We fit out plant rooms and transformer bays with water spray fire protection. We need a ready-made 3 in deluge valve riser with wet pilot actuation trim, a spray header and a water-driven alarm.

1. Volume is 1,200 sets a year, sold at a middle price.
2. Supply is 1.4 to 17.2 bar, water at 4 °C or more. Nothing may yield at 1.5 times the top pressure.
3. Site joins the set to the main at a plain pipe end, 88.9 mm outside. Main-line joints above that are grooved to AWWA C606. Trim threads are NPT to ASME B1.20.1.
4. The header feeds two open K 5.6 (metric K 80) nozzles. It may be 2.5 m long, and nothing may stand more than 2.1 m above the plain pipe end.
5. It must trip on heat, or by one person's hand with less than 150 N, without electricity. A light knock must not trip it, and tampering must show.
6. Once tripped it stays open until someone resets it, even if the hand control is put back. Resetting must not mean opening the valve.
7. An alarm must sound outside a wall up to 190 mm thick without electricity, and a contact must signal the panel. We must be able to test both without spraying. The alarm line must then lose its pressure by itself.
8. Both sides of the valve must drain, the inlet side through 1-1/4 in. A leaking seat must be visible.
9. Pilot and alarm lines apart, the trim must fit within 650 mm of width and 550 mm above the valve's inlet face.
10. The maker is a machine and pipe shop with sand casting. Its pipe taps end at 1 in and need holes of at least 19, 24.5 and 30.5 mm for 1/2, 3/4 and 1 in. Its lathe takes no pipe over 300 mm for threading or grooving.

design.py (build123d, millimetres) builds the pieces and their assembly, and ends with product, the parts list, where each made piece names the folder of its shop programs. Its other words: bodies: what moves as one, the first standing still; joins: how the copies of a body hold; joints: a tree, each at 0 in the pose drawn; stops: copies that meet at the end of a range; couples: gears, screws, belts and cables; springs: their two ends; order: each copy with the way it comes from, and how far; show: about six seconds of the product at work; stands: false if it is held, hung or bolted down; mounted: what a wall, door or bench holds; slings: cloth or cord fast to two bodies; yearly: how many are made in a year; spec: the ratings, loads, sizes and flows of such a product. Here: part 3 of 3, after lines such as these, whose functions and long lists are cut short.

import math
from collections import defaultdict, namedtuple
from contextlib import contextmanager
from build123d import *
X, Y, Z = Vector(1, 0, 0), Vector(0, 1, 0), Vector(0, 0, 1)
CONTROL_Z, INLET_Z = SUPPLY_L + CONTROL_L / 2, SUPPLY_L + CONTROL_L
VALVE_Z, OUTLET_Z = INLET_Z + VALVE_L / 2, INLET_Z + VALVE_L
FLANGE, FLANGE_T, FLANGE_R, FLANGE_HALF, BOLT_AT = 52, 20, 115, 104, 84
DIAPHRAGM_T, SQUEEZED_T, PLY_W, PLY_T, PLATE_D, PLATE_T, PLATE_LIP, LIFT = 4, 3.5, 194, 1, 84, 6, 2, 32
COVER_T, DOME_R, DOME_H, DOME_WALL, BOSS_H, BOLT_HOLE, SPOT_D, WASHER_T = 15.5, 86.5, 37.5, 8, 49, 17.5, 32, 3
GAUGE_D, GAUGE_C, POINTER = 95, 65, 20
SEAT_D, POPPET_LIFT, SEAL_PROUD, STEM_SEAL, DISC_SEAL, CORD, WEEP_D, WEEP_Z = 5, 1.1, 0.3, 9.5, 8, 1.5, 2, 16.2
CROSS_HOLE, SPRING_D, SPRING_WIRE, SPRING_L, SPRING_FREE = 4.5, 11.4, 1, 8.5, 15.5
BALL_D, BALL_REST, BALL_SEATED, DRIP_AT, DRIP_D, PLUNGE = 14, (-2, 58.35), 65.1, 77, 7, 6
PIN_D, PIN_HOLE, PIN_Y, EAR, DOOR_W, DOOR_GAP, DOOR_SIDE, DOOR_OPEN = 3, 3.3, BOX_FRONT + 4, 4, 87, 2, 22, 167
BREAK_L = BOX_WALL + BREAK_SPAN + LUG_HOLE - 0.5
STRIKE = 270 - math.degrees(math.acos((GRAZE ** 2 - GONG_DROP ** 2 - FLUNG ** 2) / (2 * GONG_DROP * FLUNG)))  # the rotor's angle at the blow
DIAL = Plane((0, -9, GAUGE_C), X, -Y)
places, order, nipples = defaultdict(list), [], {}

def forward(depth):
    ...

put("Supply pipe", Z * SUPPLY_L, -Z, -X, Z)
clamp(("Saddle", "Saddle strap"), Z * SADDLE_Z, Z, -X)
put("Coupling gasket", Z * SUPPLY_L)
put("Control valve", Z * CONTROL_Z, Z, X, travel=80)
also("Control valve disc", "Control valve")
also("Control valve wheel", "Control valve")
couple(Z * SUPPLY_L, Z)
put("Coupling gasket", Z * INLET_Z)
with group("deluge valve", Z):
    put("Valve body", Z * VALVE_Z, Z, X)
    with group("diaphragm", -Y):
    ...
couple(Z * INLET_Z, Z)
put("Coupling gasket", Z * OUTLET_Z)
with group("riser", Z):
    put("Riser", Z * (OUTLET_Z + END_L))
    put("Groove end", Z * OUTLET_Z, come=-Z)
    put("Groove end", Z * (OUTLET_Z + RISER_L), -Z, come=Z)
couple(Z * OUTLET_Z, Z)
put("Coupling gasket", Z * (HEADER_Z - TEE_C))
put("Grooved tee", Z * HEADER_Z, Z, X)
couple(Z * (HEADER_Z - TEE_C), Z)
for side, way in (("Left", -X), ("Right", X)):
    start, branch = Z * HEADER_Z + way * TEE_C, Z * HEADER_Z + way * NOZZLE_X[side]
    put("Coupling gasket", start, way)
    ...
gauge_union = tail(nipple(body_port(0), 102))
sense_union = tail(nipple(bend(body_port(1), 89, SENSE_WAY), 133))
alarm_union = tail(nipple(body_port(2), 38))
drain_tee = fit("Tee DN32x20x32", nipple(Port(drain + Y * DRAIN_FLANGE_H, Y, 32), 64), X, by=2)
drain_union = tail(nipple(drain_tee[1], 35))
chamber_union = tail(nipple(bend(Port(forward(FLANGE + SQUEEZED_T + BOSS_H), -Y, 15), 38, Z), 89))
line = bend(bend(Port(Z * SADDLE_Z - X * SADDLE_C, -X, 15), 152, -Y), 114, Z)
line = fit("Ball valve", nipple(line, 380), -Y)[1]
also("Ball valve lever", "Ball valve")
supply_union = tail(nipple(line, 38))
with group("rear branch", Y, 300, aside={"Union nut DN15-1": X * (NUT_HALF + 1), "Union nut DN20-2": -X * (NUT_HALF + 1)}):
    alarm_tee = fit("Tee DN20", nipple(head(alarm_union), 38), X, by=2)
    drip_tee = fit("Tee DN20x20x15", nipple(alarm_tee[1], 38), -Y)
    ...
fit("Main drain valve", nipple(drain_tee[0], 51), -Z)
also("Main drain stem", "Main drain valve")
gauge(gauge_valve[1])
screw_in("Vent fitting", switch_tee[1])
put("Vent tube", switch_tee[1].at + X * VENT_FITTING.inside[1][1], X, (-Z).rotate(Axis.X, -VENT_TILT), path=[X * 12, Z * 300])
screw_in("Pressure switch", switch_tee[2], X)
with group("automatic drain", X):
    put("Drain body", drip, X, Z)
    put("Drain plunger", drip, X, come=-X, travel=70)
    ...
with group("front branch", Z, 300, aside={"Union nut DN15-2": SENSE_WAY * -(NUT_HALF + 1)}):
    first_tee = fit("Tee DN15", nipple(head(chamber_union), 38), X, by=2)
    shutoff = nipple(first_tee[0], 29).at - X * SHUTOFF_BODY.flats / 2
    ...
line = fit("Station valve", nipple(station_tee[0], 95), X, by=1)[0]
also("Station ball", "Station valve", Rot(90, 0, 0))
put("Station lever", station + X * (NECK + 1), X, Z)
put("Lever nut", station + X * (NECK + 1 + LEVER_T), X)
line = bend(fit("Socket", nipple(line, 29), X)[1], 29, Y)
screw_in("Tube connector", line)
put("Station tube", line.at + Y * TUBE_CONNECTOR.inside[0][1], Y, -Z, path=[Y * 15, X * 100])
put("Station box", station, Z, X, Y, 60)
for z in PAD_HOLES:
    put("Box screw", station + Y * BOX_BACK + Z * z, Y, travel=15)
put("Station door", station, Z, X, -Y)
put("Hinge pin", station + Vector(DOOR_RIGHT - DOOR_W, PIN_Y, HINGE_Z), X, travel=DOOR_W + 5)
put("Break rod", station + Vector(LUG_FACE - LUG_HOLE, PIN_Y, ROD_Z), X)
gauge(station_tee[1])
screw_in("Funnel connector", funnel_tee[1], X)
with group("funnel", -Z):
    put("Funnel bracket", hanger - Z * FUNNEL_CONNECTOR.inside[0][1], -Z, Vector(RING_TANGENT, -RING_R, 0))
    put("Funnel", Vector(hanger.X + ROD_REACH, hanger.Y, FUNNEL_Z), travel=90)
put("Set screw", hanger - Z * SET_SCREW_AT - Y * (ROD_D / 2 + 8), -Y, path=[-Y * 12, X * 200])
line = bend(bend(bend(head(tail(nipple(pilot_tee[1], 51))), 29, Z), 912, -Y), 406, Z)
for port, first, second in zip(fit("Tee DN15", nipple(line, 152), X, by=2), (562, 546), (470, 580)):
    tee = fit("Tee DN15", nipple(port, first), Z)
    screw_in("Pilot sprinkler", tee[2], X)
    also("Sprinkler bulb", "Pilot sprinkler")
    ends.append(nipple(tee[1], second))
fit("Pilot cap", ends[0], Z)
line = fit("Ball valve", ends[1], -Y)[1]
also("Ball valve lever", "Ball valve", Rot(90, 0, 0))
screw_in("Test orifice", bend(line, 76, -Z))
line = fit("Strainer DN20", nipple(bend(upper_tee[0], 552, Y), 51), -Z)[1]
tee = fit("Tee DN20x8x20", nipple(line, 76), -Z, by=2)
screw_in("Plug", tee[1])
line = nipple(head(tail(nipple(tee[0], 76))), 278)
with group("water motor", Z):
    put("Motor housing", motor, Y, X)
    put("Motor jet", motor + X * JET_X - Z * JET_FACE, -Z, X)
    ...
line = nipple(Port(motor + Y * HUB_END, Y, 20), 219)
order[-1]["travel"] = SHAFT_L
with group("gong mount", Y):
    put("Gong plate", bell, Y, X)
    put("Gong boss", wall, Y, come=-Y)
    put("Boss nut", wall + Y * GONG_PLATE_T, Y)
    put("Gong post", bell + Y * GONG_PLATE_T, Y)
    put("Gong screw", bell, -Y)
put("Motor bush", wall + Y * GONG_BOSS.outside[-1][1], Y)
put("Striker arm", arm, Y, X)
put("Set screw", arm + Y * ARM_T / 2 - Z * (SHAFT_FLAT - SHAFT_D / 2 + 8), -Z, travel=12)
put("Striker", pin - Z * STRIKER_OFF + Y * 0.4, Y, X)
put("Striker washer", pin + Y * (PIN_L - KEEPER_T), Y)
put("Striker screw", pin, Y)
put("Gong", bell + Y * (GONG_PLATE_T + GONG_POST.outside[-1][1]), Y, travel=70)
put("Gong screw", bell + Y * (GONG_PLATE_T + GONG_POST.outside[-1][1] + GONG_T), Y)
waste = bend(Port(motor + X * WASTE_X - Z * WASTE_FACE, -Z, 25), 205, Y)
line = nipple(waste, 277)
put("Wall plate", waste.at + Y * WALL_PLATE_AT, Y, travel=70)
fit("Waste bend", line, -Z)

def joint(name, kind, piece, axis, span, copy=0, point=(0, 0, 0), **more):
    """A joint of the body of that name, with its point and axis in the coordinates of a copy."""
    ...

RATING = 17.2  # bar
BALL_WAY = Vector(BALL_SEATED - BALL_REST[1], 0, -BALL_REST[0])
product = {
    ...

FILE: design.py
    "joints": [
        joint("diaphragm", "slide", "Diaphragm plate", Z, [0, LIFT], holds_by="load"),
        joint("poppet", "slide", "Shut-off poppet", -Z, [0, POPPET_LIFT], holds_by="load"),
        joint("break rod", "slide", "Break rod", Z, [0, BREAK_L + 5], loose=True, holds_by=["Break rod-1", "Station door-1"]),
        joint("door", "hinge", "Hinge pin", Z, [0, DOOR_OPEN], holds_by="hand"),
        joint("station lever", "hinge", "Station valve", X, [0, 90], after={"door": DOOR_OPEN}, holds_by=["Station valve-1", "Station ball-1"]),
        joint("supply lever", "hinge", "Ball valve", X, [0, 90], holds_by=["Ball valve-1", "Ball valve lever-1"]),
        joint("test lever", "hinge", "Ball valve", X, [0, 90], 1, holds_by=["Ball valve-2", "Ball valve lever-2"]),
        joint("pilot lever", "hinge", "Ball valve", X, [-90, 0], 2, holds_by=["Ball valve-3", "Ball valve lever-3"]),
        joint("system drain", "screw", "System drain valve", Z, [0, 1260], pitch=2),
        joint("main drain", "screw", "Main drain valve", Z, [0, 1980], pitch=2),
        joint("gauge valve", "screw", "Gauge valve", Y, [-1080, 0], pitch=1),
        joint("control wheel", "hinge", "Control valve", X, [0, 2700], point=(0, -145, 43), holds_by=["Control valve-1", "Control valve wheel-1"]),
        joint("control disc", "hinge", "Control valve", Y, [0, 90], holds_by=["Control valve-1", "Control valve disc-1"]),
        *(joint(name, "hinge", "Gauge", Y, [POINTER - 135, POINTER + 135], k, DIAL.origin, holds_by="load") for k, name in enumerate(("supply gauge", "chamber gauge"))),
        {**joint("drain ball", "slide", "Drain ball", Z, [0, BALL_WAY.length], holds_by="load"), "axis": BALL_WAY.normalized()},
        joint("plunger", "slide", "Drain plunger", -Z, [0, PLUNGE], holds_by="hand"),
        joint("rotor", "hinge", "Motor shaft", Z, None, holds_by="load"),
        joint("striker", "hinge", "Striker screw", Z, None, on="rotor", slack=True)],
    "stops": [{"joint": name, "at": value, "between": [a + "-1", b + "-1"]} for name, value, a, b in (
        ("diaphragm", 0, "Diaphragm plate", "Diaphragm"), ("diaphragm", LIFT, "Diaphragm plate", "Valve cover"),
        ("poppet", 0, "Shut-off poppet", "Shut-off diaphragm"), ("poppet", POPPET_LIFT, "Shut-off poppet", "Shut-off body"),
        ("door", 0, "Station door", "Station box"), ("door", DOOR_OPEN, "Station door", "Station box"),
        ("drain ball", 0, "Drain ball", "Drain inlet"), ("drain ball", BALL_WAY.length, "Drain ball", "Drain body"),
        ("plunger", 0, "Drain plunger", "Drain body"), ("plunger", PLUNGE, "Drain knob", "Drain body"))],
    "couples": [{"follows": "control disc", "drive": "control wheel", "ratio": 1 / 30, "between": ["Control valve disc-1", "Control valve wheel-1"]}],  # the unit's own worm gear
    "slings": [["Diaphragm-1", "frame", "diaphragm"]],
    "springs": [{"copy": "Shut-off spring-1", "from": ["frame", places["Shut-off spring"][0].position],
                 "to": ["poppet", places["Shut-off spring"][0].position + Z * SPRING_L]}],
    "order": order,
    "show": [{"move": {"break rod": BREAK_L + 5}, "seconds": 0.5}, {"move": {"door": DOOR_OPEN}, "seconds": 1}, {"move": {"station lever": 90}, "seconds": 0.8},
             {"move": {"chamber gauge": POINTER - 120, "diaphragm": LIFT}, "seconds": 1},
             {"move": {"poppet": POPPET_LIFT, "drain ball": BALL_WAY.length, "striker": -90}, "seconds": 0.4},
             *({"move": {"rotor": 360 * turn + angle, "striker": swing}, "seconds": seconds, "steady": True} for turn in (0, 1)
               for angle, swing, seconds in ((STRIKE, -90, 0.8), (STRIKE + 15, -180, 0.05), (STRIKE + 60, -180, 0.15), (360, -90, 0.2)))],
    "spec": {
        "mates": [["Valve body-1", "1/2 NPT"], ["Valve body-1", "3/4 NPT"], ["Valve cover-1", "1/2 NPT"], ["Funnel-1", "1-1/4 NPT"]],
        "loads": [{"in": piece + "-1", "bar": RATING} for piece in ("Valve body", "Valve cover", "Shut-off body")],
        "flows": [
            {"of": "water", "bar": RATING, "in": Z * (INLET_Z + 40), "out": Z * (OUTLET_Z - 24), "open": {"diaphragm": LIFT}, "shut": {"diaphragm": 0}, "bore": 60},
            {"of": "water", "bar": RATING, "in": forward(FLANGE + DOME_H), "out": places["Tube connector"][0].position,
             "open": {"station lever": 90}, "shut": {"station lever": 0}, "bore": 10}]},
    "stands": False,
    "mounted": ["Supply pipe-1"],  # on the water main; the building's hangers also carry header, pilot and alarm lines, and a wall the gong
}
